**Background**

Schools, libraries and small offices want a friendly machine at the entrance that greets visitors, records attendance and answers simple questions. We plan a child-height reception robot on wheels, with a touch screen in its chest, a head that turns and two arms that wave and point. It carries nothing. Buyers order it from a catalogue and have no technician, so a caretaker must be able to change the battery. It is a middle-priced product: cost matters, but so does a finished look.

**Goals**

- Drive at 0.5 m/s on level indoor floors, and climb ramps of 1:12.
- Run four hours on a charge at an average of 40 W, from a 12.8 V battery that suits the chargers we stock.
- Turn the head at least 50° to each side, and raise the arms at least 20° above level.
- See the face of a standing adult 0.7 m away.
- Read contactless attendance cards.
- Make about 1,000 a year.

**Constraints**

- At most 650 mm wide, 550 mm deep and 1,100 mm high with the arms hanging.
- At most 25 kg, so that two people can lift it over a step.
- A child who leans on any part of the screen with 30 N must not tip it backward.
- Children will pull the arms and twist the head, with the power on or off. Neither may break the drives, and a moving arm may push with no more than 15 N at the hand's tip.
- It must stop before a descending stair when it drives forward at full speed.
- It must stay where it is on a 1:12 ramp when the power fails or someone stops it in an emergency.
- No screws may show from the front.

---

The robot's only payload is itself, so children and floors set the loads. At the 25 kg limit a 1:12 ramp pulls back with 25 × 9.81 × 0.083 = 20 N. On two 100 mm wheels that is 0.51 N m each. The harder case is a child leaning on the screen, because the machine is tall, narrow and light.

**Staying upright on four contacts**

The simplest base has two driven wheels and one castor in front. Three contacts always touch the floor. I expect about 20 kg, with its centre 67 mm ahead of the axle. The screen's upper edge is about 614 mm high, so a push there of 20 × 9.81 × 0.067 / 0.614 = 21 N tips the robot backward. The brief asks for 30 N. Moving the axle back another 27 mm would only just reach that, and the nose would swing wider in every turn.

So I add a rear castor. Four rigid contacts bring a new fault: at the foot of a 1:12 ramp the castors bridge the hollow and the driven wheels hang 6.1 mm clear. Springs on the castors would cure that but let the tall body sway. I keep both castors unsprung and hang both wheel drives in one steel carrier, which swings about a cross axis 80 mm ahead of the wheels. They can sink 7 mm. Two coil springs and the drives' own weight press each tyre down with an estimated 51 N, and 37 N at the ramp's foot. Climbing forward there needs friction of at most 20 / 74 = 0.27.

The springs help a child to tip the robot, so I count them against it. With the rear castor swung forward, its worst position, the weight gives 20 × 9.81 × 0.152 = 29.8 N m and the tyres take away 102 × 0.085 = 8.7. The remaining 21 N m would be 34 N at the screen's upper edge. But the carrier's pivot lies above the floor, so on held wheels the push also presses the tyres down with half its own force, which leaves 32 N.

Each wheel has a 12 V, 20 W gearmotor geared 51:1, rated at 1 N m and limited to 2.5. Its power-off brake holds 40 mN m × 51 = 2 N m at the wheel, four times what the ramp asks. The latching stop button cuts the motor supply and releases these brakes to close, while the computer stays on.

Floor sensors in the skirt look outward, to 97 mm ahead of the front castor's contact. Rated torque stops 25 kg at 1.6 m/s², in 0.5² / 3.2 = 78 mm. That leaves 19 mm, or 38 ms, for the controller to react.

**Arms and a head that give way**

Waving and pointing need one axis per arm. An elbow would add a drive, leads and a finger trap for no task in the brief. Bolting the arm to a servo's output would be cheapest, but every pull would then load the servo's own bearings. I use a 12 mm stainless shaft in two 6001 bearings, with the motor behind it on a turned bell. The same unit carries the wheels. If all 25 kg rests on the two driven wheels, each takes 123 N, 5.5 mm outside the outer bearing's middle. That bearing sees about 154 N, which is little for a 6001, whose static rating is about 2,400 N.

Limiting the servo's current doesn't protect its 300:1 gears when a child pulls a dead arm, so each shoulder has a slip clutch. Disc springs press two linings, 48 by 32 mm, with 220 N. At a friction of 0.35 it slips at 2 × 0.35 × 220 × 0.020 = 3.1 N m, and the gears bear 5. At the hand's tip, 294 mm out, that is 10.5 N. Lifting is easy: an arm of about 0.5 kg with its mass halfway out needs 0.7 N m, against 1 N m rated.

The head only turns. A nodding axis would open a gap at the chin, and a fixed camera tilted up 25° does its job: a face 1.65 m high at 0.7 m lies 44° above the lens, and the view reaches about 60°. The neck is a hollow sleeve in two 6808 bearings. A push of 30 N at eye height puts about 300 N on the upper one. The head's leads pass through the 25 mm bore and simply twist. A third servo drives an acetal gear of 56 teeth from a brass pinion of 24. The gear is clamped between two plates by 280 N and slips at 3 to 4.6 N m, which is at most 2 N m at the servo. After a slip, Hall switches give arms and head their zero again.

**A moulded skin on a metal spine**

At 1,000 a year, with double curves everywhere, I mould the covers in ABS. Vacuum-formed shells need cheaper tools, but every boss, lip and screw well would have to be glued in. Only the visor is formed, from smoked polycarbonate. Moulding asks for even walls (2.5 mm, and 3 mm on the base), draft on bosses and wells, and a slide wherever a recess faces sideways. White and silver pieces are painted; the grey ones are moulded in their colour. Lips or grey strips back the seams of torso and head. Screws sit behind, below, on the arms' inner faces or under snap-in discs.

The skin could carry the loads, but then every cover taken off would weaken the robot. Instead two folded steel channels stand on a 3 mm steel chassis and carry the shoulder beam. Aluminium panels across their front flanges take the side loads and hold the motion board and the screen's cradle. Sheet suits this volume because it needs no tools of its own, and clinch nuts give it threads. Bearing seats and shafts are turned.

The 10.4-inch touch screen leans back 23.5°, so that a standing adult and a child can both read it. The card reader lies behind an acrylic plate in the base's nose, in a window of the cover, with no metal in front of it.

The 12.8 V, 18 Ah lithium iron phosphate pack sits low between the channels. It holds 230 Wh, which at 40 W lasts 5.8 hours. The main loom climbs inside the waist to the motion board, through grommets wherever it crosses sheet. The arms have no wires.

**Putting it together, and getting back in**

The chassis gets its rails, sensors, battery strap and spine first, and then the base cover comes down over them. Castors, drive carrier and springs screw on from below, so they come off again with only the skirt removed. Waist, shoulder beam, torso covers, head and arms follow. The back goes on after the leads are plugged in, and taking it off bares the board's sockets and fuses. For a new battery, the caretaker undoes four hatch screws and two gate screws, unhooks the gate, unplugs the pack and slides it out.

**Check against the brief**

- Size: met, at 560 wide, about 460 deep and 1,001 mm high, against 650, 550 and 1,100.
- Mass: 20 kg budgeted; adding up the pieces gives about 22, and 23 with the weight named below. Under 25, to be weighed.
- Speed: met, 570°/s on a 100 mm wheel is 0.5 m/s.
- Ramp, driving and holding: met by calculation, 0.51 N m against 1 rated and 2 braked. The tyres' grip gives out before the brakes: facing downhill at the ramp's foot they need a friction of 20 / (74 − 10) = 0.31, to be tested on dust.
- Four hours: met, 5.8 at 40 W; four take 160 of the 230 Wh, which leaves 30% for ageing.
- Chargers: the socket takes 14.6 V and 4 A through a 5.5 × 2.5 mm plug; whether the stocked ones match is to be asked.
- Head and arms: met, 60° to each side and 30° above level, against 50 and 20.
- Adult's face: met, 44° needed and about 60° in view.
- Cards: the reader sits only about 130 mm above the floor, so people must stoop. Unless the buyer agrees to that, it must move up behind the chest's cover before release; its range through the plate is to be tested.
- Leaning on the screen: too close without more weight, by calculation 32 N at its upper edge, and 31 with the arms swung back. That margin rests on an estimated centre of mass, so it is to be tested. A 1 kg steel weight low at the front of the chassis, 280 mm ahead of the rear castor's contact, must widen it by 1 × 9.81 × 0.28 = 2.7 N m, or 4 N.
- Hand force: met by calculation, 10.5 N from the clutch and up to 13 with the weight of a sinking arm; the linings' real friction is to be tested. So is the blow of an arm moving at 90°/s, which this sum leaves out; if it passes 15 N, the servo must turn slower.
- Pulled arm: met by calculation along its swing, as the clutch slips below what the gears bear; a sideways pull, which the clutch doesn't limit, bends the shaft and the arm's moulded web, so both must be worked out for a child's pull and then tested.
- Twisted head: the clutch protects the drive, as at most 2 N m reach a servo that bears 5. At the end stop the twist goes into a moulded finger instead, and that is to be calculated and tested.
- Stairs: not shown yet. The distance suffices on a level floor only if sensor and controller react within 38 ms. Reaction time and the braking itself are to be tested: braking takes 20 N off the tyres, so they need a friction of 40 / 82 = 0.49, and the rear castor may lift a little. The front floor sensors must therefore look farther ahead, so that gentler braking will do, but not so flat that the top of a ramp reads as a stair; how far out they still read a dark floor is to be tested.
- Screws: met, none shows from the front.
- Cost: not costed. The large moulds are the main risk, and must be priced before release.

I see three weaknesses: the first must be mended, and the last two put to the buyer. With a single castor in front, a push of roughly 20 N on the head toward a front corner tips the robot onto its skirt; I estimate that this lands at about 10°, before a fall at about 14°. Two gliding feet under the chassis's front corners must catch it sooner; their height has to be worked out, as they must clear the ramp's foot. The 44 mm castors won't take raised sills. And the robot must be switched on before anyone can push it by hand, because only the controller lifts the brakes.

The model that follows has neither weight, feet nor the longer view of the floor, and all three hold up its release. Next:

1. Settle the feet's height, the sensors' angle and, with the buyer, the card reader's place, and draw all three with the weight.
2. Weigh a prototype, then push it at screen and head.
3. Drive it on a tether at full speed toward a stair, on a dusty floor too.

design.py (build123d, millimetres) builds the pieces and their assembly, and ends with product, the parts list, where each made piece names the folder of its shop programs. Its other words: bodies: what moves as one, the first standing still; joins: how the copies of a body hold; joints: a tree, each at 0 in the pose drawn; stops: copies that meet at the end of a range; couples: gears, screws, belts and cables; rolls: how it runs on the floor; springs: their two ends; cables: drawn only; order: each copy with the way it comes from, and how far; show: about six seconds of the product at work; set: formed after fitting; along: threaded on before the wire is fixed; yearly: how many are made in a year; spec: the ratings, loads, sizes and flows of such a product; drives: what moves each axis; tools: tool points with their payload. Part 1 of 5:

FILE: design.py
import math
from functools import cache
from itertools import accumulate

from build123d import *


# ================================================================ axes
WHEEL_Y, WHEEL_D, WHEEL_W, WHEEL_RIM_D = 58, 100, 29, 82
SHOULDER_Y, SHOULDER_Z = -8, 604
NECK_Y = 4
BASE_Y, WAIST_Y, SPINE_Y = -8, -27, -12

# ================================================================ skin
WALL, SEAM, BOND = 2.5, 0.4, 0.15  # the covers' wall, the gap between two of them, a glue line
DRAFT, LEAN, NAPE_FALL = 0.75, 2, 3  # degrees: bosses and wells; a cover beside its parting; the top of the back
LIP, LAP, LAP_GAP = 3, 5, 0.2  # behind each seam lies a moulded lip of half a wall, or a grey strip's flange; their play
RIB, ROOT_R, PIN_DRAFT = 2, 1.2, 0.6  # the wall of small mouldings; the radius in a pocket's corner; the draft of ribs and core pins
SHUT_OFF = 4  # degrees: the least lean of an edge on which the halves of a mould shut
FAR = 400  # reaches past any cover

# A row is an oval: half width, front y, back y, y of the widest line, fullness in front and behind
# (2 an ellipse, 3 full), and its height at the sides, then in front and behind where these differ, and how late it bends to them.
SIDE_Y = 5  # the torso is widest here, and front and back part here
TORSO_ROWS = [(half, front, back, SIDE_Y, *rest) for half, front, back, *rest in (
    (100, -130, 68, 2.45, 2.2, 297), (122, -151, 85, 2.55, 2.3, 300), (136, -163, 96, 2.55, 2.3, 305), (150, -174, 108, 2.55, 2.35, 313),
    (164, -185, 121, 2.55, 2.5, 323), (175, -195, 132, 2.55, 2.5, 335), (184, -203, 142, 2.55, 2.5, 353), (189, -209, 149, 2.6, 2.5, 384),
    (187, -210, 151, 2.65, 2.6, 412), (185, -204, 151, 2.8, 2.75, 445), (183, -188, 149, 2.95, 2.85, 494), (181, -173, 146, 3.1, 2.85, 530),
    (180, -159, 142, 3.1, 2.85, 566), (180, -145, 136, 2.95, 2.85, 602), (180, -140, 130, 2.8, 2.75, 630, 615, 624),
    (180, -136, 124, 2.55, 2.5, 655, 624, 642), (177, -133, 119, 2.35, 2.4, 671, 630, 654), (166, -132, 114, 2.15, 2.3, 678.5, 634, 663),
    (146, -132, 108, 2, 2.2, 685, 637, 670))]
NECKLINE_ROW = (134, -120, 101, SIDE_Y, 2, 2.2, 683, 643, 672, 2.3)  # the inner edge of the neckline's ledge
YOKE_ROWS = [NECKLINE_ROW, (126, -117, 99, SIDE_Y, 2.05, 2.2, 687.5, 652, 681, 2), (115, -113, 96, SIDE_Y, 2.1, 2.2, 691, 660, 689, 1.6),
             (100, -102, 88, SIDE_Y, 2.1, 2.2, 692.5, 663, 693, 1.3), (70, -70, 70, SIDE_Y, 2, 2, 694, 668, 695, 1.3)]  # the raised shoulders inside it
NECK_RING_ROWS = [(122, -115, 93, SIDE_Y, 2.1, 2.1, 676, 654.5, 684), (99, -98, 89, SIDE_Y, 2.1, 2.05, 689.5, 673, 695), (78, -76, 83, SIDE_Y, 2, 2, 699, 687, 702)]  # the chin swings over its sides
BREAST_RISE, BREAST_HALF, BREAST_LOW, BREAST_CORNER = 4, 117, -93, 9  # the raised flat round the screen, in the screen's plane
BREAST_BLEND, BREAST_TOP, BREAST_ROLL, BREAST_FADE = (38, 50), 612, 20, (40, 66)  # it blends out at the sides and below; above, it rolls over to the neckline, as far as these bearings
TORSO_BEARINGS = [(-6, -29), (0, 0), (6, 29), (17, 48), (26, 90), (42, 180), (58, 270)]  # the rings' points lie closest at the edges of that flat
TORSO_LEVELS = [(0, 0), (15, 0.33), (20, 0.42), (28, 0.5), (32, 0.57), (39, 0.72), (53, 1)]  # and so do the rings
NECK_R, NECK_GAP = 73, 2.5  # the collar is round, so that it turns in its ring
HEAD_ROWS = [
    (36, -62, 46, -6, 2, 2, 699), (58, -91, 72, 0, 2.1, 2, 703), (72, -103, 83, 4, 2.3, 2, 707), (87, -113, 93, 6, 2.35, 2, 714),
    (105, -125, 107, 8, 2.4, 2, 725), (122, -136, 126, 10, 2.4, 2, 743), (136, -144, 144, 12, 2.35, 2, 766),
    (144, -148, 157, 14, 2.3, 2, 792), (148, -149, 166, 14, 2.25, 2, 832), (146, -145, 164, 14, 2.25, 2, 870),
    (140, -137, 156, 14, 2.35, 2, 900), (124, -122, 138, 14, 2.45, 2, 932), (101, -101, 115, 14, 2.55, 2, 957),
    (77, -75, 91, 14, 2.5, 2, 974), (54, -48, 68, 14, 2.3, 2, 985), (30, -20, 44, 14, 2.1, 2, 992)]
POD_PLAN, POD_LOW = (54.5, -85, 52, -16, 3.4, 3), 958
POD_ROWS = [(54.2, -84.7, 51.7, -16, 3.4, 3, 976), (53, -83, 50.3, -16, 3.4, 3, 985), (49, -78, 47, -16, 3.3, 3, 993), (42, -69, 41, -16, 3.1, 2.8, 997),
            (28, -52, 25, -16, 2.6, 2.5, 1000), (10, -28, -2, -16, 2, 2, 1001)]
# The rows of arm and hand lie across them: half depth, inner x, outer x, x of the seam, fullness inside and outside, height.
ARM_ROWS = (
    (26, 252, 278, 270, 2.5, 2.3, 367), (46, 238, 280, 267, 2.5, 2.4, 377), (62, 228, 280, 263, 2.5, 2.4, 386), (75, 221, 280, 258, 2.5, 2.4, 398),
    (85, 215, 280, 251, 2.45, 2.4, 414), (92, 208, 279, 243, 2.35, 2.4, 442), (93, 200, 275, 235, 2.3, 2.4, 480), (91, 194, 271, 229, 2.3, 2.6, 512),
    (87, 189, 268, 224, 2.2, 2.9, 536), (85, 182, 266, 221, 2.1, 3.1, 553), (80, 176, 263, 218, 2.2, 3.4, 576), (74, 174, 256, 214, 2.4, 3.8, 604),
    (65, 177, 247, 211, 2.5, 3.6, 635), (50, 183, 241, 209, 2.5, 3, 657), (35, 189, 233, 208, 2.3, 2.5, 668), (20, 197, 222, 207.5, 2.1, 2.2, 673.5),
    (6, 204, 211, 207, 2, 2, 675))
HAND_ROWS = ((15, 264, 271, 268, 2.2, 2.2, 310), (23, 260, 274, 267.5, 2.3, 2.3, 311.5), (30, 256, 277, 267, 2.5, 2.5, 315), (39, 249, 279, 265, 2.7, 2.7, 326),
             (47, 243, 278, 263, 2.7, 2.7, 346), (57, 237, 276, 262, 2.6, 2.3, 374), (63, 232, 275, 260, 2.5, 2.1, 396),
             (64, 228, 274, 252, 2.3, 2.2, 422))
CUFF_CLIMB = 6  # degrees: the cuff's edge climbs toward the body
CUFF_Z, CUFF_RISE, CUFF_NOTCH = 374, 21, (56, 42, 397)  # notch: width below, width above, top
CUFF_BORDER = (3.5, 0.8)  # the sunken border round the notch: width, depth
WRIST_SCREWS, WRIST_X, WRIST_BOSS_D, WRIST_WELL_D = [(-20, 408), (20, 408)], 262, 6.5, 6  # y, z; where boss and well meet inside the hand
WRIST_STEP_D, WRIST_STEP_X = 9.5, 274.3  # the step of each boss, which the back of the hand lies on

# The base is a dome with a flute at each side of its nose, a fender at each side, and a ledge round the waist.
BASE_PROFILE = [(229, 72), (208, 155), (167, 252)]  # radius, height: an arc
BASE_TOP = [(0, 222), (30, 222.5), (37, 223), (42, 225.5), (48, 231), (55, 238), (64, 245), (75, 251), (86, 253), (98, 249), (110, 242), (122, 240), (180, 240)]  # bearing, height
LEDGE_R, LEDGE_FALL = 155, 6  # those heights hold at this radius; in front the ledge falls outward by so many degrees
BASE_EDGE_R, SPLIT_Z, SKIRT_Z = 1.5, 72, 19
SKIRT_PROFILE = [(34, SKIRT_Z), (26, 19.6), (17, 23), (9, 29), (3.5, 38), (1.2, 50), (0, SPLIT_Z), (-0.4, 80)]  # in from the split line, height
BASE_WALL, COVER_SPRUE = 3, (130, 253, 5.5)  # the wall of cover and skirt; the stump of the cover's sprue, under the cowl: y, top, across
SKIRT_WELL, SKIRT_RIBS, SKIRT_RIB = (9.5, 4.5), (62, 90, 125, 160), (2.4, 220, 6)  # well: across, deep; the ribs' bearings; their root, inner radius, reach into the cover
FENDER_X, FENDER_CROWN, FENDER_LEAN = 227, 400, 8  # its crowned face at the split line
FENDER_FLANK = [(165, -20, 168, 254), (235, 60, 101, 95)]  # a facet between two ellipses: x, height of the middle, half depth, half height
FENDER_EDGE, FENDER_ROOT = 8, 24  # the radii of its edges
ARCH_Z, ARCH_R, ARCH_RING, ARCH_THICK, ARCH_SUNK = 60, 110, 12, 2, 1.2
ARCH_STUDS, STUD = (14, 52, 90, 128, 166), (3, 5, 1.2)  # turns; a heat-staked stud: across, and its head across and high
FLUTE_X, FLUTE_SPLAY, FLUTE_HALF, FLUTE_DEPTH, FLUTE_TOP = 105, 6, 25, 2.4, (165, 218)  # at the split line; splay in degrees; where it fades
PLATE_W, PLATE_H, PLATE_R, PLATE_T, PLATE_TAPER = 129.5, 99, 11, 1.5, 3  # it narrows toward the top by so many degrees a side
PLATE_LEAN, PLATE_AT = 6.5, (0, -222, 110.5)
NOSE_RIM, NOSE_SLOPE, NOSE_EDGE, NOSE_ROOT = 4.5, 14, 4, 13  # the cover swells to a rim round the plate: its width, its flank in degrees, the radii of both edges
NOSE_WALL = 3.5
WAIST_R, WAIST_LOW, WAIST_GAP = 136, 212, 1.2
HATCH_W, HATCH_Z, HATCH_R, HATCH_GAP, HATCH_LAP = 216, (84, 231), 12, 0.6, 4  # the opening for the battery
HATCH_SCREWS, HATCH_EAR = [(97, 105, 192), (97, 175, 166)], 10  # x, z, and the y of their seats
WAIST_NOTCH = (62, 242)  # half width and top, inside the base: it lets the battery's gate out
COWL_ROWS = [(half, -40, back, 35, 2, 2.3, z) for half, back, z in (  # the dark swelling on the base's ledge, behind the waist
    (146, 159, 237), (141, 154, 244), (133, 147, 250), (120, 134, 257), (104, 119, 263), (84, 100, 267), (60, 80, 269))]
COWL_SCREWS, COWL_ENDS = [(62, 108), (-62, 108)], (32, 156.5)  # behind, it ends in a small flat, where the gate is trimmed

CHEST_EDGE = [(154, 445), (152, 570), (157, 638), (186, 700)]  # x, z
CHEST_LOW, CHEST_CORNER = 401, 44
STRIP_HIGH, STRIP_ACROSS, STRIP_DEEP = 6.5, 3.6, 4.5  # the grey strips with their gaps
SIDE_EDGE = [(-165, 466), (-141, 447), (-112, 424), (-81, 402), (-45, 391), (0, 388), (45, 392), (85, 415), (130, 466)]  # y, z
SIDE_FLANGE = [(-123, 390), (-116, 480), (-103, 540), (-84, 600), (-63, 638), (-36, 661), (0, 667), (37, 661), (63, 638), (80, 600), (87, 540), (91, 480), (90, 390)]
SIDE_GATE = (8, 10, 0.5)  # y, width and depth of the relief in the strip for the side panel's gate
BELLY_NOTCH, BELLY_NOTCH_R = [(113, 280), (68, 318)], 22  # x, z
BELLY_FLAT_X = 188.5  # a small flat under each arm, where the gate is trimmed
SCREEN_W, SCREEN_H, SCREEN_LEAN, SCREEN_AT = 213, 160, 23.5, (0, -175, 540.5)
SCREEN_BEVEL, SCREEN_SEAT = 6, (231, 181)
MASK_EDGE = [(-12, 976), (-28, 960), (-47, 935), (-61, 904), (-72, 860), (-76, 817), (-76, 781), (-78, 749), (-88, 724),
             (-108, 710), (-135, 700)]  # y, z
VISOR_EDGE = [(0, 931), (36, 928), (64, 922), (86, 913), (100, 901), (106, 885), (107, 855), (106.5, 826), (102, 808), (93, 796),
              (78, 788), (62, 785.5), (36, 790), (0, 792)]  # x, z
VISOR_HALF, VISOR_BACK, VISOR_Z, VISOR_WALL = 113, -80, (779, 938), 2
LENS_Z, LENS_Y, LENS_RING_D, LENS_D, LENS_T = 975, -88, 19, 14, 1
EAR_AT, ARM_DISC_AT, ARM_DISC_LEAN = (142, 14, 840), (253.5, 0, 602), 14
NAPE_SCREWS, NAPE_BOSS = [(126, 910), (118, 774)], 15  # y, z: they draw the head's halves together
DISC_R, DISC_RING, DISC_RIM, DISC_DOME, DISC_SUNK = 58, 8.5, 4, 8, 8
DISC_TAPER = 16  # degrees, so that the leaning pocket leaves its mould
SNAP_R, SNAP_W, SNAP_T, SNAP_BARB, SNAP_TURNS = 42, 10, 1.8, 0.7, (90, 215, 325)
DISC_SEAT, DISC_LEDGE, DISC_GAP = 2.5, 3, 0.5  # the disc's rim holds its ring down by a ledge: its height and width; the seam between them
HUB_R, HUB_X, HUB_GAP = 49, 172, 2
CUP_MOUTH_R = ROOT_R + WALL  # the mouth of the hub's cup is rounded, and so clears the hub's flare
HUB_FLARE, HUB_BLEND = [(50.5, 180), (56, 188)], 4  # radius, x: the hub flares into the swelling of the arm; the radius between them
PORT_D, PORT_BORE, PORT_HOLE = 9.4, 6, 10
NARROW_PORTS, NARROW_Z, CHEST_PORT_D = (-42.5, -23.5, -9, 9, 23.5, 42.5), 52, 7
PORT_GROOVE = 0.8  # wide and deep, round the ring of each port under the screen
WIDE_PORTS, WIDE_BEARING = (-57.5, -36, -10.5, 10.5, 36, 57.5), 37.3
FLOOR_BEARINGS = (20.5, -20.5, 75, -75, 155, -155)
FLOOR_R, FLOOR_WINDOW, FLOOR_CORNER = 207, (18, 22, 20), 0.8  # window: width, depth, pitch of the pair
TREAD, TREAD_COUNT = (5, 13, 1.5), 18  # two staggered rows of notches: length, width, depth

# ================================================================ inside
THICK, THIN, LIGHT_BEND = 3, 2, 4  # sheet; the inside radius of a bend is one thickness, and LIGHT_BEND in thick aluminium
CLINCH = {3: (4.2, 6.3, 1.5), 4: (5.4, 7.9, 2), 5: (6.4, 8.7, 2)}  # self-clinching nuts by thread: hole, body, height
NUT_HOLE = {d: hole for d, (hole, _, _) in CLINCH.items()}
CLEAR = {3: 3.4, 4: 4.5, 5: 5.5, 10: 10.5}  # clearance holes by thread
SMALL_PILOT, LARGE_PILOT, LARGE_CLEAR = 2.3, 3.3, 4.6  # for 2.9 and 4.2 thread-forming screws
BOSS_D, WELL_D, CHAMFER, INSERT = 9, 8.6, 0.5, (5, 8)  # insert: M4
STANDOFF_D, STANDOFF_L = 4.2, 8
PCB = 1.6

CHASSIS_Z, CHASSIS_R = 88, 205
CHASSIS_TOP = CHASSIS_Z + THICK
WHEEL_FACE_X, SHOULDER_FACE_X = 144, 165  # the faces that carry the bearing housings
CASTOR_Y, CASTOR_D, CASTOR_W, CASTOR_TRAIL, CASTOR_H, CASTOR_STEM = (-163, 157), 44, 26, 14, 66, 35
CASTOR_RIM_D, CASTOR_RING, CASTOR_HEXAGON = 32, (19, 25), (17, 8)  # ring: in the wheel's side; hexagon: across, high
CASTOR_NUT, RISER_D = (14, 17.4, 6.7), 24  # a clinch nut (hole, body, height), so that the castor screws in from below

# Both wheel drives hang in one carrier, which swings about a cross axis ahead of them, so the robot can't sway sideways on its springs.
# These and its weight press each tyre down with 51 N, and with 37 N at the foot of a 1:12 ramp, where the wheels sink 6.1 of their 7 between the castors.
PIVOT_Y, PIVOT_Z, PIVOT_EYE = WHEEL_Y - 80, 40, 12
CARRIER_W, CARRIER_TOP, CARRIER_LOW, CARRIER_SLOT = 68, CHASSIS_Z - 2, 26, (84, 12)  # the battery gate's hooks reach into the slot
SPRING_AT, SPRING_TAB, SPRING_TAB_Z = (124, WHEEL_Y + 49), (24, 32), 44  # tab: width, length
AXLE_SPRING, SPRING_GUIDE = (1.2, 14, 11.5, 68), (10, 56, 18, 3)  # wire, across, coils, free length; across, length, and the same of its collar
SPRING_SEAT, SPRING_HOLE = SPRING_TAB_Z + THICK, SPRING_GUIDE[0] + 1.5
PIVOT_BORE, PIVOT_PLAY, PIVOT_GAP, PIVOT_END_PLAY, PIVOT_COLLAR = 12, 0.08, 1.5, 0.3, (19, 2)
PIVOT_JOURNAL = PIVOT_GAP + THICK + PIVOT_END_PLAY
BRACKET_X, BRACKET_W, BRACKET_FOOT, BRACKET_SCREWS = WHEEL_FACE_X + PIVOT_GAP, 38, 28, [(164, PIVOT_Y + y) for y in (-10, 10)]

CHASSIS_WINDOW, SIDE_WINDOW, SIDE_WINDOW_AT = (140, 66, 12), (64, 36, 12), (135, -105)  # width, length, corner
POST_R, POST_D, POST_PEG = 168, 16, 6
FLOOR_SENSOR, FLOOR_SENSOR_Z, FLOOR_SENSOR_PITCH = (34, 13, 13), 40, 26
FLOOR_TILT, FLOOR_SPOT_R = 60, 254
COVER_R, COVER_BEARINGS = 213.5, (WIDE_BEARING, -WIDE_BEARING, 180 - WIDE_BEARING, WIDE_BEARING - 180)  # the cover's bosses
COVER_HOLE, CHASSIS_EAR, CHASSIS_NOSE = 5.5, 13, (76, 215)  # in its holes the cover shifts 0.75 each way; the nose carries the front sensor bar: width, reach
BAR_DROP = CHASSIS_Z - NARROW_Z
FRONT_BAR_R, REAR_BAR_R, WIDE_BAR_R, BAR_SCREWS = 212.5, 206, 204, [(-28, 15), (28, 15)]  # the bars' back faces; screws across and behind them
BAR_H, BAR_FOOT, NARROW_TUBES, WIDE_TUBES = 14, (68, 22, 3), 13, 26
BOARD_GAP, SENSOR_BOARD_H = 3, 22
NARROW_BOARD, WIDE_BOARD = (100, 33), (128, 46)  # length, half the pitch of the screws
BATTERY, BATTERY_Y = (181, 167, 77), -16
PAD, PAD_SQUEEZED = (60, 40, 5), 3.5
RAIL, RAIL_X, RAIL_ENDS, RAIL_SCREWS, RAIL_CELLS = (16, 15), 48, (-76, 176), (-60, 132), 4  # the battery slides out on these, over the castor's nut
BATTERY_Z = CHASSIS_TOP + RAIL[1]
STRAP_W, STRAP_FOOT, STRAP_LIP, GATE_W = 100, 22, 21, 64
GATE_TAB, GATE_HOOK, GATE_PLAY = 10, (6, 4), 0.2  # hook: reach, depth
STRAP_Z = BATTERY_Z + BATTERY[2] + PAD_SQUEEZED
STRAP_HALF = BATTERY[1] / 2 + 1
STRAP_SCREWS = [(x, BATTERY_Y - STRAP_HALF + 12) for x in (-36, 36)]
GATE_Y, GATE_SCREWS = BATTERY_Y + STRAP_HALF, [(x, STRAP_Z + 14) for x in (-22, 22)]  # x, z: they face the hatch
MOTION_BOARD, MOTION_PITCH, MOTION_Z = (124, 170), (114, 140), 490
MOTION_SOCKETS = {  # on the motion board, seen from behind
    "battery": (0, 77), "switch": (28, 77), "charge": (-28, 77), "stop": (47, 55), "left motor": (-51, 12), "right motor": (51, 12), "neck index": (-52, 40),
    "left servo": (-16, -13), "neck servo": (0, -13), "right servo": (16, -13), "left index": (-52, -12), "right index": (52, -12),
    "computer": (48, -24), "eyes": (-50, -23), "chest bar": (-51, -33),
    "left rear floor": (-52, -43), "left side floor": (-52, -51), "left front floor": (-52, -59),
    "right rear floor": (52, -43), "right side floor": (52, -51), "right front floor": (52, -59),
    "left bar": (-38, -77), "front bar": (-19, -77), "reader": (0, -77), "rear bar": (19, -77), "right bar": (38, -77)}
READER, READER_UP = (60, 40, 3), 18
GROMMET_HOLE, CHASSIS_GROMMETS = 30, [(76, 112), (-76, 112), (76, -140), (-76, -140)]

SPINE_X, SPINE_W, SPINE_FLANGE, SPINE_FOOT = 94, 80, 22, 28  # SPINE_X: the web's inner face
SPINE_HOLE_D, SPINE_HOLES = 40, (345, 520)
SPINE_SCREWS, SPINE_TOP_SCREWS, SERVO_LEAD_Z = [(111, -24), (111, 24)], [(80, -24), (80, 24)], SHOULDER_Z - 24
SPINE_FRONT, SPINE_BACK, SPINE_NUT_X = SPINE_Y - SPINE_W / 2, SPINE_Y + SPINE_W / 2, 108
BRACE_Y, BRACE_HALF = SPINE_FRONT - THIN, SPINE_X + SPINE_FLANGE  # two shear panels across the uprights' front flanges take the side loads
BRACE_LEG, BRACE_KNEE, BRACE_FLANGE, BRACE_SHELF = (96, 150), 210, 24, 170  # the lower one stands astride the battery, and its shelf carries the hip deck
BRACE_FOOT_SCREW, SHELF_SCREW, LOWER_GROMMET = (123, BRACE_Y - 13), (70, BRACE_Y - 14), (40, 262)
UPPER_BRACE, HEAD_SOCKETS = (392, 630), {"camera": (-42, 598), "microphones": (-68, 598)}  # x, z: the head's leads plug in here, from the open back
USB_SOCKET, USB_NUT = (12, 15, 16, 9), (12, 15, 3)  # thread, rim, length, mouth; thread, across, high
LOWER_BRACE_SCREWS, UPPER_BRACE_SCREWS = ([(SPINE_NUT_X, z) for z in heights] for heights in ((115, 200, 335), (402, 620)))
HIP_Z, HIP_TAB, HIP_SCREW = 360, (22, 24), (SPINE_NUT_X, 376)
HIP_ENDS, BELLY_SCREWS = (-128, 84), [(128, 376), (148, 376)]  # y of the front and rear tabs that carry the belly; x, z of their screws
HIP_WING, SIDE_PEGS, SIDE_PEG_D = (167, 80, 58), [(-28, 408), (28, 408)], 7  # outer x, width, height; y, z of the side panel's pegs in it
HIP_TONGUES = [(34, -192), (104, -136), (104, 110), (70, 124)]
HIP_GROMMET = (26, -4)
WAIST_SCREWS = [(x, WAIST_Y + y) for x in (-86, 86) for y in (-86, 86)]
CHEST_BAR_Y, CHEST_FORK = -189, (28, 7)  # fork: width, and how far before the bar's back it ends
SPEAKER, SPEAKER_AT, SPEAKER_PITCH = (56, 30, 32), (45, 104), 66
PANEL_Y, PANEL_Z, PANEL_LOW = 100, 284, 268  # the flat behind the waist
BACK_SCREWS = [(SPINE_NUT_X, 440), (SPINE_NUT_X, 580)]
STOP_Y, STOP_Z = 140, 555
VENTS, VENT = (480, 620), (3, 26, 8, 9)  # heights; width, length, pitch, count
DISPLAY, DISPLAY_SEAT, GASKET, GASKET_SQUEEZED = (236, 176, 15), -0.3, (230, 173, 7, 3), 2  # gasket: width, height, band, thickness
CRADLE_OUT = DISPLAY_SEAT - GASKET_SQUEEZED - DISPLAY[2]
CRADLE_SCREWS, DISPLAY_PINS = [(70, 92), (-70, 92), (40, -92), (-40, -92)], [(120, 50), (120, -50)]
CRADLE_H, WING_ROOT, WING_L, WING_FLANGE = 198, (-60, 80), 160, (132, 24)
WING_SCREWS, WING_PIN, PILOT_PIN = [(79, 442), (79, 558)], (79, 500), (4, 10, 6.5)  # x, z on the upper brace; pin: across, length, head
COMPUTER, COMPUTER_PITCH = (120, 90), (110, 80)
DECK_Z, DECK_W, DECK_TAIL = 643, 92, (90, 88)  # tail: width, back y
DECK_TOP = DECK_Z + THICK
PANEL_SCREWS = [(-39, 8), (39, 8), (-27, -29), (27, -29)]  # about the shoulder axis

# One bearing unit serves both wheels and both shoulders. Its sizes run outward from the face that carries it.
BEARING = (12, 28, 8)  # 6001
HOUSING_D, HOUSING_SPAN, FLANGE_D, FLANGE_T, FLANGE_PCD = 36, (-7, 23), 60, 5, 48
BELL_D, BELL_FLANGE_T, BELL_FLOOR, MOTOR_FACE = 42, 6, 4, -29
MOTOR_PILOT, MOTOR_PCD, MOTOR_SHAFT, MOTOR_FLAT = 22, 28, (8, 19), 3  # the usual face of a 36 mm planetary gearbox
COLLAR_D, SHAFT_START, SHAFT_BORE_L, SET_SCREWS, KEY_HOLE = 16, -24, 15, [(0, -19.5), (0, -13)], 5
SHAFT_FLAT, FLAT_START, SHAFT_STEP, SHAFT_END, SHAFT_THREAD, RELIEF = 4.5, 24, 45, 60, 8, (6.2, 2.5)
SHAFT_SOCKET, SOCKET_PILOT = (4.05, 4.5), (4.1, 5.5)  # across, deep: a 4 mm hexagon key (ISO 2936) holds the shaft while its nut is turned
STACK_END, TYRE_START, SHAFT_CAP = 44, 10, (8.4, 26, 5.5, 3)  # the cap reaches over the shaft's step and the end of the clutch's sleeve: bore, across, length, recess

# The shoulder's slip clutch. The nut clamps spacer, clutch plate and sleeve solid, so the sleeve's length sets the springs: pressed from 7.2 to 5,
# they give 220 N, and within 5 % of that from 4.6 to 5.4, the stack's limits; they are solid at 4. The linings lie unbonded on the sleeve's journal,
# which centres them. With friction 0.35 the hub slips at 3.1 N m; the servo's gears bear 5.
CLUTCH_D, LINING_BORE, LINING_T, DISC_SPRING = 48, 32, 2, (36.6, 20.4, 1, 5, 4)  # springs: across, bore, a nested pair's thickness, the pack's height, pairs
CLUTCH_SLEEVE_D, CLUTCH_FLAT, CLUTCH_PLAY, LINING_PILOT, WEB_BORE = 20, 8.5, 0.2, 1.2, CLUTCH_D + 2
WEB_START = STACK_END - DISC_SPRING[3] - THIN - LINING_T  # the arm's web lies on the hub's outer face
WEB_END, ARM_HUB_START = WEB_START + WALL, WEB_START - THICK
CLUTCH_START = ARM_HUB_START - LINING_T
CLUTCH_SPACER = CLUTCH_START - THIN - HOUSING_SPAN[1]
ARM_HUB_D, ARM_HUB_PITCH = 76, (42, 50)
INDEX_AT, INDEX_SWITCH, INDEX_GAP, MAGNET = (0, -39), (8, 45), 1.5, (6, 3)  # the hanging arm's magnet faces a Hall switch, which gives the zero again after a slip
ARM_SCREWS, ARM_JOINT_X = [(-34, 616), (34, 616), (0, 568)], 218
GEARMOTOR, SERVO = (36, 110), (40, 62, 36)
GEARBOX_L, BRAKE_L, ENCODER_L = 34, 22, 12  # the brake holds 2 N m at the wheel; a 1:12 ramp asks 0.5

NECK_BEARING, NECK_SEAT_TIGHT = (40, 52, 7), 0.02  # 6808, in N7 seats
NECK_HOUSING_D, NECK_FLANGE, NECK_PCD, NECK_LOW = 60, (84, 4), 75, 620
NECK_HIGH = DECK_TOP + NECK_FLANGE[1]
SLEEVE_D, SLEEVE_BORE, SLEEVE_TOP, SLEEVE_PCD = 50, 25, 712, 38
RETAINER_D, RETAINER_PCD, SLEEVE_TAPPED = 44, 33, (11, 15)  # tapped: depth below and above
MODULE, GEAR_TEETH, PINION_TEETH, BACKLASH = 1.5, 56, 24, 0.18  # from stop to stop the servo and its encoder turn 303 degrees
# The neck's slip clutch. The gear runs on the sleeve between two keyed plates, and the retainer draws the springs from 6.3 to 4.5 (solid at 3.6): 280 N.
# With friction 0.2 to 0.3 the head slips at 3 to 4.6 N m, which is 2 N m at the servo and 22 MPa in the teeth at most.
NECK_CLUTCH_D, NECK_SPRING, NECK_WASHER, KEYWAY = 62, (54.5, 40.5, 1.2, 4.5, 3), 3, (6, 17.5)  # keyway: width, its floor from the axis
GEAR_W, GEAR_FACE, PINION_HUB = 8, (46, 1), (18, 9)  # the gear's raised friction faces: bore, height
GEAR_LOW = NECK_HIGH + NECK_WASHER + THIN
TEETH_Z = (GEAR_LOW + GEAR_FACE[1], GEAR_LOW + GEAR_FACE[1] + GEAR_W)
GEAR_HIGH = TEETH_Z[1] + GEAR_FACE[1]
KEYWAY_END, SLEEVE_STEP = GEAR_HIGH + THIN + 1, GEAR_HIGH + THIN + NECK_SPRING[3]
NECK_INDEX, NECK_MAGNET_Z = (56, NECK_Y), 668  # a third Hall switch gives the head's zero again after a slip
NECK_SERVO_Y = NECK_Y + MODULE * (GEAR_TEETH + PINION_TEETH) / 2
COLLAR_LOW, COLLAR_SCREWS = 684, [(-33, 23), (33, 23), (0, -31)]
NECK_FINGER, NECK_STOPS = (16, 58), [(-60, -11), (60, -11)]  # across, and from the axis; it meets two screw heads at 65 degrees, before the leads wind up
GUSSET_LOW = 660  # the apex of the finger's gussets: at its stop it takes a twist of the head, which the clutch can't limit
FRAME_Y, FRAME_FOOT, EAR_WING = -48, (100, 94), (115, 76, 98)  # wing: outer x, height, length
FRAME_CHEEK, FRAME_EDGE = [(116, 764), (116, 780)], [(100, 905), (76, 952), (30, 956)]
EAR_SCREWS = [(-21, 12), (21, 12), (0, -24)]  # about the ear
MASK_SCREWS, POD_SCREWS, POD_LUG = [(108, 771), (68, 945)], [(23, 946)], 12
CAMERA, CAMERA_PITCH, CAMERA_LENS = (28, 3, 24), 21, (8, 16)
CAMERA_TILT, CAMERA_AT = 25, (0, LENS_Y + 3.6, LENS_Z)  # the lens's front: it sees from 15 degrees down to 60 up, an adult's face at arm's length
HOLDER, HOLDER_SCREWS = (30, 23, 4.5), [(7, 946)]  # the camera's holder: width, height, and how far it reaches above the camera's axis
MICROPHONE, MICROPHONE_AT, MICROPHONE_PITCH = (64, 16, 3), (0, 0, 986), 30
EYE_X, EYE_Z, EYE_Y = 46.5, 854, -114
EYE_MATRIX, EYE_PITCH, EYE_DOT = (60.2, 9.2), 7.62, 5  # a standard 2.3-inch matrix of 8 x 8 dots
EYE_ROWS = [(), (2, 3, 4, 5), (1, 2, 3, 4, 5, 6), (0, 1, 6, 7), (0, 1, 6, 7), (0, 7)]  # the columns of each row, from the top, that are lit for a smile
EYE_DOTS = [((column - 3.5) * EYE_PITCH, (3.5 - row) * EYE_PITCH) for row, columns in enumerate(EYE_ROWS) for column in columns]
EYE_BOARD, EYE_SCREWS, EYE_LEGS = (154, 62), [(0, -24), (0, 24)], [(0, 780), (-44, 935), (44, 935)]
EYE_MASK_WALL = 1.8
EYE_MASK_SUNK = WALL + VISOR_WALL + 0.8


def leaning(at, x_dir, bearing, lean):
    """A plane that faces this bearing from the front, and leans back."""
    b, up = math.radians(bearing), math.radians(lean)
    return Plane(at, x_dir, (math.sin(b) * math.cos(up), -math.cos(b) * math.cos(up), math.sin(up)))


SCREEN = leaning(SCREEN_AT, (1, 0, 0), 0, SCREEN_LEAN)
PLATE = leaning(PLATE_AT, (1, 0, 0), 0, PLATE_LEAN)
EAR = leaning(EAR_AT, (0, 1, 0), 90, 0)
ARM_DISC = leaning(ARM_DISC_AT, (0, 1, 0), 90, ARM_DISC_LEAN)
PANEL = leaning((0, PANEL_Y, PANEL_Z), (1, 0, 0), 180, DRAFT)
EYES = leaning((0, EYE_Y, EYE_Z), (1, 0, 0), 0, 0)
CAMERA_SEAT = leaning(CAMERA_AT, (1, 0, 0), 0, CAMERA_TILT).offset(-CAMERA_LENS[1])
FLOOR_SEAT = leaning((0, FLOOR_SENSOR_Z * math.tan(math.radians(FLOOR_TILT)) - FLOOR_SPOT_R, FLOOR_SENSOR_Z), (1, 0, 0), 180, 90 - FLOOR_TILT)
UP = (Align.CENTER, Align.CENTER, Align.MIN)
DOWN = (Align.CENTER, Align.CENTER, Align.MAX)
CUT, KEEP = Mode.SUBTRACT, Mode.INTERSECT


# ================================================================ lofted bodies
def curve(knots, rows):
    """A smooth curve that passes through the rows at their knots and never overshoots them."""
    rates = [[(v - u) / (t - s) for u, v in zip(a, b)] for a, b, s, t in zip(rows, rows[1:], knots, knots[1:])]
    slopes = [rates[0], *([2 * p * q / (p + q) if p * q > 0 else 0 for p, q in zip(a, b)] for a, b in zip(rates, rates[1:])), rates[-1]]

    def at(s):
        k = min(max(sum(s >= knot for knot in knots) - 1, 0), len(rates) - 1)
        h = knots[k + 1] - knots[k]
        t = (s - knots[k]) / h
        return [(1 + 2 * t) * (1 - t) ** 2 * a + t * (1 - t) ** 2 * h * p + t * t * (3 - 2 * t) * b + t * t * (t - 1) * h * q
                for a, b, p, q in zip(rows[k], rows[k + 1], slopes[k], slopes[k + 1])]
    return at


def table(pairs):
    """The second number of each pair as a smooth function of the first."""
    along = curve([a for a, _ in pairs], [[b] for _, b in pairs])
    return lambda a: along(a)[0]


def even(rows, count, spread=None):
    """So many rows along the given ones: at even steps, or as a table spreads them."""
    knots = [0, *accumulate(math.dist(a, b) for a, b in zip(rows, rows[1:]))]
    along = curve(knots, rows)
    return [along(knots[-1] * (table(spread)(k) if spread else k / (count - 1))) for k in range(count)]


def fade(value, start, end):
    """1 up to start, 0 from end on, and smooth between."""
    t = min(max((end - value) / (end - start), 0), 1)
    return t * t * (3 - 2 * t)


def round_about(count, spread=None):
    """Sine and cosine of so many bearings from the front, starting behind: at even steps, or as a table spreads them."""
    steps = [k + 0.5 - count / 2 for k in range(count)]
    turns = [math.copysign(math.radians(table(spread)(abs(k))), k) if spread else math.tau * k / count for k in steps]
    return [(math.sin(turn), math.cos(turn)) for turn in turns]


def ovals(rows, count, around=round_about(36), lean=0, spread=None):
    """Rings of points through rows of ovals, which lean in from their widest line."""
    rings = []
    for half, front, back, mid, n_front, n_back, z, z_front, z_back, late in even([(*r, *(r[6], r[6], 2.6)[len(r) - 7:]) for r in rows], count, spread):
        rings.append([])
        for s, c in around:
            end, n, z_end = (front, n_front, z_front) if c > 0 else (back, n_back, z_back)
            out = (abs(s) ** n + abs(c) ** n) ** (-1 / n)
            deep = (end - mid) * out * abs(c)
            rings[-1].append(Vector((half - abs(deep) * math.tan(math.radians(lean))) * out * s, mid + deep, z + (z_end - z) * abs(c) ** late))
    return rings


def inset(rings, wall):
    """The rings moved in by a wall, square to the skin and mitred at its creases; the two end rings stay level."""
    moved = []
    for k, ring in enumerate(rings):
        steps = [(rings[j], rings[j + 1]) for j in (k - 1, k) if 0 <= j < len(rings) - 1]
        moved.append([])
        for i, point in enumerate(ring):
            along = ring[(i + 1) % len(ring)] - ring[i - 1]
            normals = [along.cross(b[i] - a[i]).normalized() for a, b in steps]
            moved[-1].append(point - (normals[0] + normals[-1]) * (wall / (1 + normals[0].dot(normals[-1]))))
    for end in (moved[0], moved[-1]):
        level = sum(p.Z for p in end) / len(end)
        end[:] = [Vector(p.X, p.Y, level) for p in end]
    return moved


def loop(ring):
    """A smooth closed wire through a ring of points, in six spans."""
    count, span = len(ring), len(ring) // 6
    at = lambda i: ring[i % count]
    way = lambda i: ((at(i + 1) - at(i - 1)) * 8 - (at(i + 2) - at(i - 2))) / 12
    return Wire([Edge.make_spline([at(i + k) for k in range(span + 1)], [way(i), way(i + span)], parameters=list(range(span + 1)), scale=False)
                 for i in range(0, count, span)])


def skin(bands, wall=0.0):
    """A solid lofted through bands of rings, from the lowest up, with a crease between two bands; with a wall, the room inside."""
    rings = inset([bands[0][0], *(ring for band in bands for ring in band[1:])], wall)
    wires = [loop(ring) for ring in rings]
    ends = [0, *accumulate(len(band) - 1 for band in bands)]
    faces = [face for a, b in zip(ends, ends[1:]) for face in Shell.make_loft(wires[a:b + 1], ruled=b - a == 1).faces()]
    return Solid(Shell([Face(wires[0]), *faces, Face(wires[-1])])).fix()


def breast(p):
    """A point of the torso, drawn forward onto the flat round the screen."""
    lean = math.radians(SCREEN_LEAN)
    behind, up = (BREAST_RISE - SCREEN.to_local_coords(p).Z) / math.cos(lean), (p.Z - SCREEN_AT[2]) / math.cos(lean)
    aside, below = max(abs(p.X) - BREAST_HALF + BREAST_CORNER, 0), max(BREAST_LOW + BREAST_CORNER - up, 0)
    past = math.hypot(aside, below) - BREAST_CORNER
    t = min(past / (past + BREAST_CORNER) * math.hypot(aside / BREAST_BLEND[0], below / BREAST_BLEND[1]), 1) if past > 0 else 0
    return p - Vector(0, behind * (1 - t) ** 3 * (1 + 3 * t) * (p.Y < 0), 0)


def rolled(column, cosine):
    """An upright line of the torso's points at the bearing with this cosine, led in one bow from the screen's flat to the neckline."""
    below = [p for p in column if p.Z < BREAST_TOP]
    way = (below[-1] - below[-2]).normalized()
    start, end = below[-1] + way * (BREAST_TOP - below[-1].Z) / way.Z, column[-1]
    bow = [start * (1 - t) ** 2 + (start + way * BREAST_ROLL) * 2 * t * (1 - t) + end * t * t for t in (k / 20 for k in range(21))]
    along, share = curve([p.Z for p in bow], [list(p) for p in bow]), fade(math.degrees(math.acos(cosine)), *BREAST_FADE)
    return below + [p + (Vector(along(p.Z)) - p) * share for p in column[len(below):]]


def nape(p):
    """A point of the torso, lowered so that the top of the back falls away from the parting."""
    return p - Vector(0, 0, max(p.Y - SIDE_Y, 0) * math.tan(math.radians(NAPE_FALL)) * (1 - fade(p.Z, TORSO_ROWS[-6][6], TORSO_ROWS[-3][6])))


def neck_row(z):
    """A small oval that closes a body inside the neck's hole."""
    return 30, NECK_Y - 30, NECK_Y + 30, NECK_Y, 2, 2, z


@cache
def torso_bands():
    """The bands of the trunk, and those of the neck ring."""
    around = round_about(84, TORSO_BEARINGS)
    sides, ledge, yoke, yoke_lid, foot, ring, lid = ([[nape(p) for p in ring] for ring in ovals(rows, count, around, LEAN, *spread)] for rows, count, *spread in (
        (TORSO_ROWS, TORSO_LEVELS[-1][0] + 1, TORSO_LEVELS), ([TORSO_ROWS[-1], NECKLINE_ROW], 2), (YOKE_ROWS, 9), ([YOKE_ROWS[-1], neck_row(690)], 2),
        ([neck_row(640), NECK_RING_ROWS[0]], 2), (NECK_RING_ROWS, 4), ([NECK_RING_ROWS[-1], neck_row(708)], 2)))
    columns = [rolled([breast(p) if p.Z < BREAST_TOP else p for p in column], c) for column, (_, c) in zip(zip(*sides), around)]
    return [[list(ring) for ring in zip(*columns)], ledge, yoke, yoke_lid], [foot, ring, lid]


@cache
def trunk(wall=0.0):
    """The torso without its neck ring."""
    return skin(torso_bands()[0], wall)


@cache
def torso(wall=0.0):
    return trunk(wall) + skin(torso_bands()[1], wall)


@cache
def girth(wall):
    """The band of the trunk in which the strips of chest and back lie."""
    return skin([[ring for ring in torso_bands()[0][0] if HIP_Z < ring[0].Z < SIDE_EDGE[0][1]]], wall)


@cache
def head(wall=0.0):
    return skin([ovals(HEAD_ROWS, 24)], wall)


@cache
def pod(wall=0.0):
    return skin([ovals([(*POD_PLAN, POD_LOW - bool(wall)), POD_ROWS[0]], 2), ovals(POD_ROWS, 24)], wall)


@cache
def pod_opening():
    return skin([ovals([(*POD_PLAN, POD_LOW - 5), (*POD_PLAN, 1010)], 2)], -SEAM)


@cache
def limb(rows, wall=0.0):
    """The left arm or hand, about y = 0."""
    return skin([[[Vector(p.Y, -p.X, p.Z) for p in ring] for ring in ovals(rows, 3 * len(rows), lean=LEAN)]], wall)


base_arc = Edge.make_three_point_arc(*BASE_PROFILE)
base_top = table(BASE_TOP)


def base_radius(z, wall=0.0):
    r, level, _ = base_arc.arc_center
    return r + math.sqrt((base_arc.radius - wall) ** 2 - (z - level) ** 2)


def base_point(s, c, r, z):
    return Vector(r * s, -r * c, z)


def fluted(p):
    """A point of the dome, sunk into the flute beside the nose."""
    aside = abs(p.X) - FLUTE_X - (p.Z - SPLIT_Z) * math.tan(math.radians(FLUTE_SPLAY))
    return p - Vector(p.X, p.Y).normalized() * FLUTE_DEPTH * fade(abs(aside), 0, FLUTE_HALF) * fade(p.Z, *FLUTE_TOP) * (p.Y < 0)


DOME_ENDS = SPLIT_Z - 22, BASE_PROFILE[-1][1] + 8


@cache
def dome(wall=0.0):
    around = round_about(96, [(0, 0), (4, 16), (28, 52), (32, 66), (48, 180)])  # its points lie closest in the flutes
    return skin([[[fluted(base_point(s, c, base_radius(z, wall), z)) for s, c in around] for z in range(DOME_ENDS[0], DOME_ENDS[1] + 1, 15)]])


def under_ledge(wall=0.0):
    """All below the base's ledge."""
    def ring(r, z=None):
        fall = (r - LEDGE_R) * math.tan(math.radians(LEDGE_FALL))
        return [base_point(s, c, r, z or base_top(turn := math.degrees(math.acos(c))) - fall * fade(turn, 30, 80) - wall) for s, c in round_about(72)]
    return skin([[ring(280, SKIRT_Z), ring(280)], [ring(280), ring(100)], [ring(100), ring(40, BASE_TOP[-1][1] - wall)]])


def crowned(out):
    """All within the left fender's crowned face, moved out."""
    lean = math.radians(FENDER_LEAN)
    axis = Plane((FENDER_X - FENDER_CROWN / math.cos(lean), 0, SPLIT_Z), (0, 1, 0), (-math.sin(lean), 0, math.cos(lean)))
    return rods(2 * (FENDER_CROWN + out), axis, [(0, 0)], -FAR, FAR)[0]


def fender(wall=0.0):
    rings = [[Vector(x - wall * math.sqrt(2), depth * s, z + height * c) for s, c in round_about(36)] for x, z, depth, height in FENDER_FLANK]
    return Solid.make_loft([Wire([Edge.make_spline(ring, periodic=True, parameters=list(range(len(ring) + 1)))]) for ring in rings], ruled=True)


def plate_outline(out=0.0, low=0.0):
    """The front plate's outline, moved out; with low, it runs on downward."""
    taper = math.radians(PLATE_TAPER)
    edge = [(PLATE_W / 2 + out / math.cos(taper) - y * math.tan(taper), y) for y in (-PLATE_H / 2 - out - low, PLATE_H / 2 + out)]
    with BuildSketch(mode=Mode.PRIVATE) as outline:
        Polygon(*edge, *((-x, y) for x, y in edge[::-1]), align=None)
        fillet(outline.vertices(), PLATE_R + out)
    return outline.face()


def nose(wall=0.0):
    slope = math.radians(NOSE_SLOPE)
    return Solid.make_loft([PLATE.offset(out) * plate_outline(NOSE_RIM - wall / math.cos(slope) - out * math.tan(slope), 40).outer_wire() for out in (12, -45)], ruled=True)


def above_foot(edges):
    return [edge for edge in edges if edge.center().Z > DOME_ENDS[0] + 0.1]


def swollen(body, swellings, root):
    """A body of the base with swellings that blend into it."""
    swellings = [swelling & block((-FAR, FAR), (-FAR, FAR), DOME_ENDS) for swelling in swellings]
    with BuildPart() as part:
        add([body, *swellings])
        fillet(above_foot(new_edges(body, *swellings, combined=part.part)), root)
    return part.part


@cache
def hull(wall=0.0):
    """The dome with its fenders."""
    side, crown = fender(wall), crowned(-wall)
    with BuildPart() as part:
        add(swollen(dome(wall), [side, side.mirror(Plane.YZ)], FENDER_ROOT + wall))
        add(crown, mode=KEEP)
        add(crown.mirror(Plane.YZ), mode=KEEP)
        fillet(above_foot(part.faces().filter_by(GeomType.CYLINDER).edges()), FENDER_EDGE - wall)
    return part.part

@cache
def base(wall=0.0):
    """The base above the skirt, about its own axis."""
    face = PLATE.offset(-NOSE_WALL * wall / BASE_WALL)
    with BuildPart() as part:
        add(swollen(hull(wall), [nose(wall)], NOSE_ROOT + wall))
        split(bisect_by=face, keep=Keep.BOTTOM)
        fillet(above_foot(part.faces().filter_by(face).edges()), NOSE_EDGE - wall * 0.8)
        add(under_ledge(wall), mode=KEEP)
        on_dome = part.edges().filter_by(lambda e: abs(math.hypot((p := e @ 0.5).X, p.Y) - base_radius(p.Z, wall)) < 1)
        fillet(on_dome.filter_by(lambda e: (e @ 0.5).Z > WAIST_LOW + 2 and abs((e % 0.5).Z) < 0.7), BASE_EDGE_R)
    return part.part


@cache
def split_line():
    """Points and tangents along each edge of the outline where cover and skirt meet, anticlockwise."""
    edges = (hull(0.0) & Face.make_rect(2 * FAR, 2 * FAR, Plane.XY.offset(SPLIT_Z))).edges().sort_by(lambda e: math.atan2(e.center().Y, e.center().X))
    runs = [[(edge @ (k / count), edge % (k / count)) for k in range(count + 1)] for edge in edges for count in [2 + round(edge.length / 10)]]
    return [run if run[0][0].cross(run[0][1]).Z > 0 else [(p, -t) for p, t in run[::-1]] for run in runs]


@cache
def skirt(wall=0.0):
    """The base below the split line, about its own axis: that line, drawn in toward the floor."""
    rows, wires = even(SKIRT_PROFILE, 14), []
    for k, (inward, z) in enumerate(rows):
        way = (Vector(*rows[min(k + 1, len(rows) - 1)]) - Vector(*rows[k - 1])).normalized() if k else Vector(-1, 0)
        shrunk, level = 1 - inward / base_radius(SPLIT_Z), z - wall * way.X
        inside = lambda p, t: Vector(p.X * shrunk, p.Y * shrunk, level) + Vector(-t.Y, t.X) * wall * way.Y
        wires.append(Wire([Edge.make_spline([inside(*point) for point in (*edge[:-1], after[0])], [edge[0][1], edge[-1][1]])
                           for edge, after in zip(split_line(), [*split_line()[1:], split_line()[0]])]))
    return Solid.make_loft(wires)


# ================================================================ features that many pieces share
def both_sides(points):
    """Points of the left side, and their twins on the right."""
    return [(side * x, *rest) for x, *rest in points for side in (1, -1)]


def corners(width, depth):
    return [(x * width / 2, y * depth / 2) for x in (-1, 1) for y in (-1, 1)]


def circled(d, count=4, start=45):
    return [(d / 2 * math.cos(turn := math.radians(start + 360 * k / count)), d / 2 * math.sin(turn)) for k in range(count)]


def at_bearing(bearing, r, across=0):
    """A place about the base's axis, at this bearing from the front."""
    turn = math.radians(bearing)
    return r * math.sin(turn) + across * math.cos(turn), -r * math.cos(turn) + across * math.sin(turn)


def rods(d, plane, points, start, end):
    """Round bosses or holes square to a plane, between two distances from it."""
    return [Solid.make_cylinder(d / 2, abs(end - start), Plane(plane.from_local_coords((*p, min(start, end))), plane.x_dir, plane.z_dir)) for p in points]


def cones(d, plane, points, narrow, wide, draft=DRAFT):
    """The same with draft: d across at the first distance, and wider at the second."""
    length, way = abs(wide - narrow), plane.z_dir * math.copysign(1, wide - narrow)
    return [Solid.make_cone(d / 2, d / 2 + length * math.tan(math.radians(draft)), length, Plane(plane.from_local_coords((*p, narrow)), plane.x_dir, way)) for p in points]


def cones_y(d, points, narrow, wide):
    return cones(d, Plane.XZ, points, -narrow, -wide)


def pilots(d, plane, points, floor, mouth):
    """Drafted holes for thread-forming screws, d across halfway between the two distances."""
    return cones(d - abs(mouth - floor) * math.tan(math.radians(PIN_DRAFT)), plane, points, floor, mouth, PIN_DRAFT)


def round_floored(pockets, wall):
    """Drafted pockets with a radius round their floor; with a wall, their outside."""
    return [pocket.fillet(ROOT_R + wall, pocket.edges().filter_by(GeomType.CIRCLE).sort_by(SortBy.RADIUS)[:1]) for pocket in pockets]


def blended(body, others, radius, mode=Mode.ADD):
    """A body with others added to it or cut from it, and a radius where they meet."""
    with BuildPart() as part:
        add(body)
        add(others, mode=mode)
        fillet(new_edges(body, *others, combined=part.part), radius)
    return part.part


def walled(share, body, room):
    """A share of the wall between a body and the room inside it."""
    return share.cut(Compound([Solid(body.solid().wrapped.Reversed()), *room.solids()]))


def drafted(plane, centre, size, height, corner=0.0, draft=DRAFT):
    """A rib or block that stands on a plane, and narrows away from it."""
    with BuildPart() as part:
        with BuildSketch(plane) as outline:
            with Locations(centre):
                Rectangle(*size)
            if corner:
                fillet(outline.vertices(), corner)
        extrude(amount=height, taper=draft)
    return part.solid()


def insert_bosses(plane, points):
    """Bosses for heat-set inserts, which end on a plane, cored as far as they reach."""
    (d, length), reach = INSERT, 60
    holes = rods(d, plane, points, 0, length + 1) + cones(d - 1.5, plane, points, reach, length)
    return [boss.cut(*holes) for boss in cones(BOSS_D + 1, plane, points, 0, reach)]


def wells_y(points, seat, wall=0.0):
    """Wells for screws from behind, whose floors lie on this y; with a wall, their outside."""
    return cones_y(WELL_D + 1.6 * wall, points, seat + WALL - wall, 180)


def along_y(d, points, start, end):
    """Bosses or holes along y, at (x, z)."""
    return rods(d, Plane.XZ, points, -start, -end)


def block(x, y, z):
    """A box between two values on each axis."""
    return Solid.make_box(abs(x[1] - x[0]), abs(y[1] - y[0]), abs(z[1] - z[0]), Plane((min(x), min(y), min(z))))


def flange(corner, out, toward, width, height, t, radius=None):
    """A square bend and its flange. corner: the middle of the outside corner, as if it were sharp; out: the way the sheet ran to it."""
    plane, outside = Plane(corner, out, Vector(out).cross(Vector(toward))), t + (radius or t)
    with BuildPart() as bent:
        with BuildSketch(plane):
            with Locations((-outside, outside)):
                Circle(outside)
                Circle(outside - t, mode=CUT)
                Rectangle(outside, outside, align=(Align.MIN, Align.MAX), mode=KEEP)
            with Locations((0, outside)):
                Rectangle(t, height - outside, align=(Align.MAX, Align.MIN))
        extrude(amount=width / 2, both=True)
    return bent.part


def half_lap(body, rim, lipped):
    """What is cut from a cover's flat rim, whose plane looks into the cover: the outer half of its lip, or the rebate for its neighbour's."""
    band = rim * block((-3 * FAR, 3 * FAR), (-3 * FAR, 3 * FAR), (-LIP - 1, 0 if lipped else LIP))
    return band - body((WALL + LAP_GAP) / 2) if lipped else band & body((WALL - LAP_GAP) / 2)


def rounded_loft(plane, rows):
    """A frame lofted through rounded rectangles at given distances out from a plane."""
    with BuildPart() as frame:
        for out, width, height, corner, rise in rows:
            with BuildSketch(plane.offset(out)):
                with Locations((0, rise)):
                    RectangleRounded(width, height, corner)
        loft(ruled=True)
    return frame.part


def turned(profile):
    """A body of revolution about z through (radius, z) points."""
    with BuildPart() as part:
        with BuildSketch(Plane.XZ):
            with BuildLine():
                Polyline(profile, close=True)
            make_face()
        revolve(axis=Axis.Z)
    return part.part


def tube(bore, outside, start, end):
    return turned([(bore / 2, start), (outside / 2, start), (outside / 2, end), (bore / 2, end)])


def d_bar(d, flat, start, end):
    """A round bar along z with a flat toward +x."""
    return rods(d, Plane.XY, [(0, 0)], start, end)[0] - block((flat, d), (-d, d), (start - 1, end + 1))


def gear_outline(teeth):
    """Involute spur teeth of 20 degrees, one of them on +x."""
    pitch, pressure = MODULE * teeth / 2, math.radians(20)
    rolling, root, tip = pitch * math.cos(pressure), pitch - 1.25 * MODULE, pitch + MODULE

    def flank(r, turn, side):
        angle = math.acos(min(rolling / r, 1))
        half = (math.pi * MODULE / 2 - BACKLASH) / (2 * pitch) + math.tan(pressure) - pressure - math.tan(angle) + angle
        return r * math.cos(turn + side * half), r * math.sin(turn + side * half)

    start = max(root, rolling)
    with BuildLine(mode=Mode.PRIVATE) as tooth:
        for side in (-1, 1):
            ThreePointArc([flank(r, 0, side) for r in (start, pitch, tip)])
            if start > root:
                Line(flank(root, 0, side), flank(start, 0, side))
        Line(flank(tip, 0, -1), flank(tip, 0, 1))
        Line(flank(root, 0, 1), flank(root, math.tau / teeth, -1))
    with BuildSketch() as outline:
        make_face([edge.rotate(Axis.Z, 360 * k / teeth) for k in range(teeth) for edge in tooth.edges()])
    return outline.sketch


# ================================================================ base covers, about the base's axis
def wide_ports():
    """The sensor ports on the split line."""
    return [port.rotate(Axis.Z, side * WIDE_BEARING) for side in (1, -1) for port in along_y(PORT_HOLE, [(x, SPLIT_Z) for x in WIDE_PORTS], -WIDE_BAR_R, -250)]


def nose_share(out=0.0):
    """The room of the front plate's rim, along y, with its edge moved out."""
    return Solid.extrude(Pos(0, 30, 0) * (PLATE * plate_outline(NOSE_RIM + out)), (0, -FAR / 2, 0))


def tongue_share(out=0.0):
    """Below the split line that rim is a tongue of the cover, which lies in a notch of the skirt."""
    return nose_share(out) & PLATE * block((-FAR, FAR), (-FAR, FAR), (-NOSE_WALL - 0.1 - out / 2, FAR))


SKIRT_SCREWS, SKIRT_SEAT = [at_bearing(bearing, POST_R) for bearing in FLOOR_BEARINGS], SKIRT_Z + SKIRT_WELL[1]
SKIRT_PORTS = [(x, NARROW_Z) for x in NARROW_PORTS]


def skirt_wells(wall=0.0):
    """The wells that hide the heads of the skirt's screws; with a wall, their outside"""
    return cones(SKIRT_WELL[0] + 2 * wall, Plane.XY, SKIRT_SCREWS, SKIRT_SEAT + wall, SKIRT_Z - 1, 5)


def skirt_openings():
    """For wheels and castors, and a pair of windows for each floor sensor; all narrow downward."""
    (width, depth, pitch), top = FLOOR_WINDOW, Plane((0, 0, FLOOR_SENSOR_Z), (-1, 0, 0), (0, 0, -1))
    wheels = [drafted(top, at, (76, WHEEL_D + 3), FLOOR_SENSOR_Z, 8) for at in both_sides([(WHEEL_FACE_X + 6, WHEEL_Y - BASE_Y)])]
    castors = cones(2 * CASTOR_TRAIL + CASTOR_D + 12, Plane.XY, [(0, y - BASE_Y) for y in CASTOR_Y], SKIRT_Z - 1, FLOOR_SENSOR_Z)
    windows = [drafted(top, at, (width, depth), FLOOR_SENSOR_Z, FLOOR_CORNER) for at in both_sides([(pitch / 2, -FLOOR_R)])]
    return wheels + castors + [window.rotate(Axis.Z, bearing) for bearing in FLOOR_BEARINGS for window in windows]


def make_skirt():
    (width, depth, pitch), (root, rib_r, reach), rim = FLOOR_WINDOW, SKIRT_RIB, SPLIT_Z - SEAM / 2
    frame = drafted(Plane.XY.offset(SKIRT_Z), (0, -FLOOR_R - depth / 2 - 1), (pitch + width + 2 * RIB, 2 * depth), 12)  # the windows' cheeks, and the rib between them
    ribs = [drafted(Plane.XY.offset(SKIRT_Z), (0, -rib_r - 10), (root, 20), SPLIT_Z + reach - SKIRT_Z, draft=PIN_DRAFT).rotate(Axis.Z, side * bearing) for bearing in SKIRT_RIBS for side in (1, -1)]
    with BuildPart() as part:
        add([skirt(), nose_share(-SEAM)])
        add(skirt(BASE_WALL).cut(*(frame.rotate(Axis.Z, bearing) for bearing in FLOOR_BEARINGS), *skirt_wells(WALL), *ribs), mode=CUT)
        add(block((-FAR, FAR), (-FAR, FAR), (0, rim)), mode=KEEP)
        add([rib & block((-FAR, FAR), (-FAR, FAR), (rim, FAR)) & Pos(0, 0, -2) * base(BASE_WALL) for rib in ribs])  # they line the skirt up with the cover
        add([tongue_share(SEAM), nose_share(-BASE_WALL)], mode=CUT)
        add([*skirt_openings(), *wide_ports(), *skirt_wells(), *rods(LARGE_CLEAR, Plane.XY, SKIRT_SCREWS, 0, NARROW_Z)], mode=CUT)
        with BuildSketch(Plane.XZ.offset(FRONT_BAR_R)):  # the front ports open into the notch
            with Locations(SKIRT_PORTS):
                Circle(PORT_HOLE / 2)
                Rectangle(PORT_HOLE, PORT_HOLE, align=(Align.CENTER, Align.MIN))
        extrude(amount=30, mode=CUT)
        add(cones_y(PORT_D - 1, SKIRT_PORTS, REAR_BAR_R, 250), mode=CUT)
    return part.part


HATCH_FACE = Plane.XZ.offset(-BASE_PROFILE[0][0] - 40)


def hatch_share(out=0.0):
    """The room of the hatch's opening, with its edge moved out."""
    return drafted(HATCH_FACE, (0, sum(HATCH_Z) / 2), (HATCH_W + 2 * out, HATCH_Z[1] - HATCH_Z[0] + 2 * out), 150, HATCH_R + out)


def hatch_cheeks():
    """The ribs beside the opening that carry its ears, before the opening is cut from them."""
    return [drafted(Plane((x, seat - INSERT[1] + 15, z + 40), (1, 0, 0), (0, 0, -1)), (0, 0), (17.5, 31), 42 + HATCH_EAR / 2) for x, z, seat in both_sides(HATCH_SCREWS)]


def hatch_ears():
    return [drafted(Plane((x + math.copysign(HATCH_EAR, x), seat - 20, z), (1, 0, 0), (0, 1, 0)), (0, 0), (3 * HATCH_EAR + 0.5, HATCH_EAR + 0.5), 20, HATCH_EAR / 2)
            for x, z, seat in both_sides(HATCH_SCREWS)]
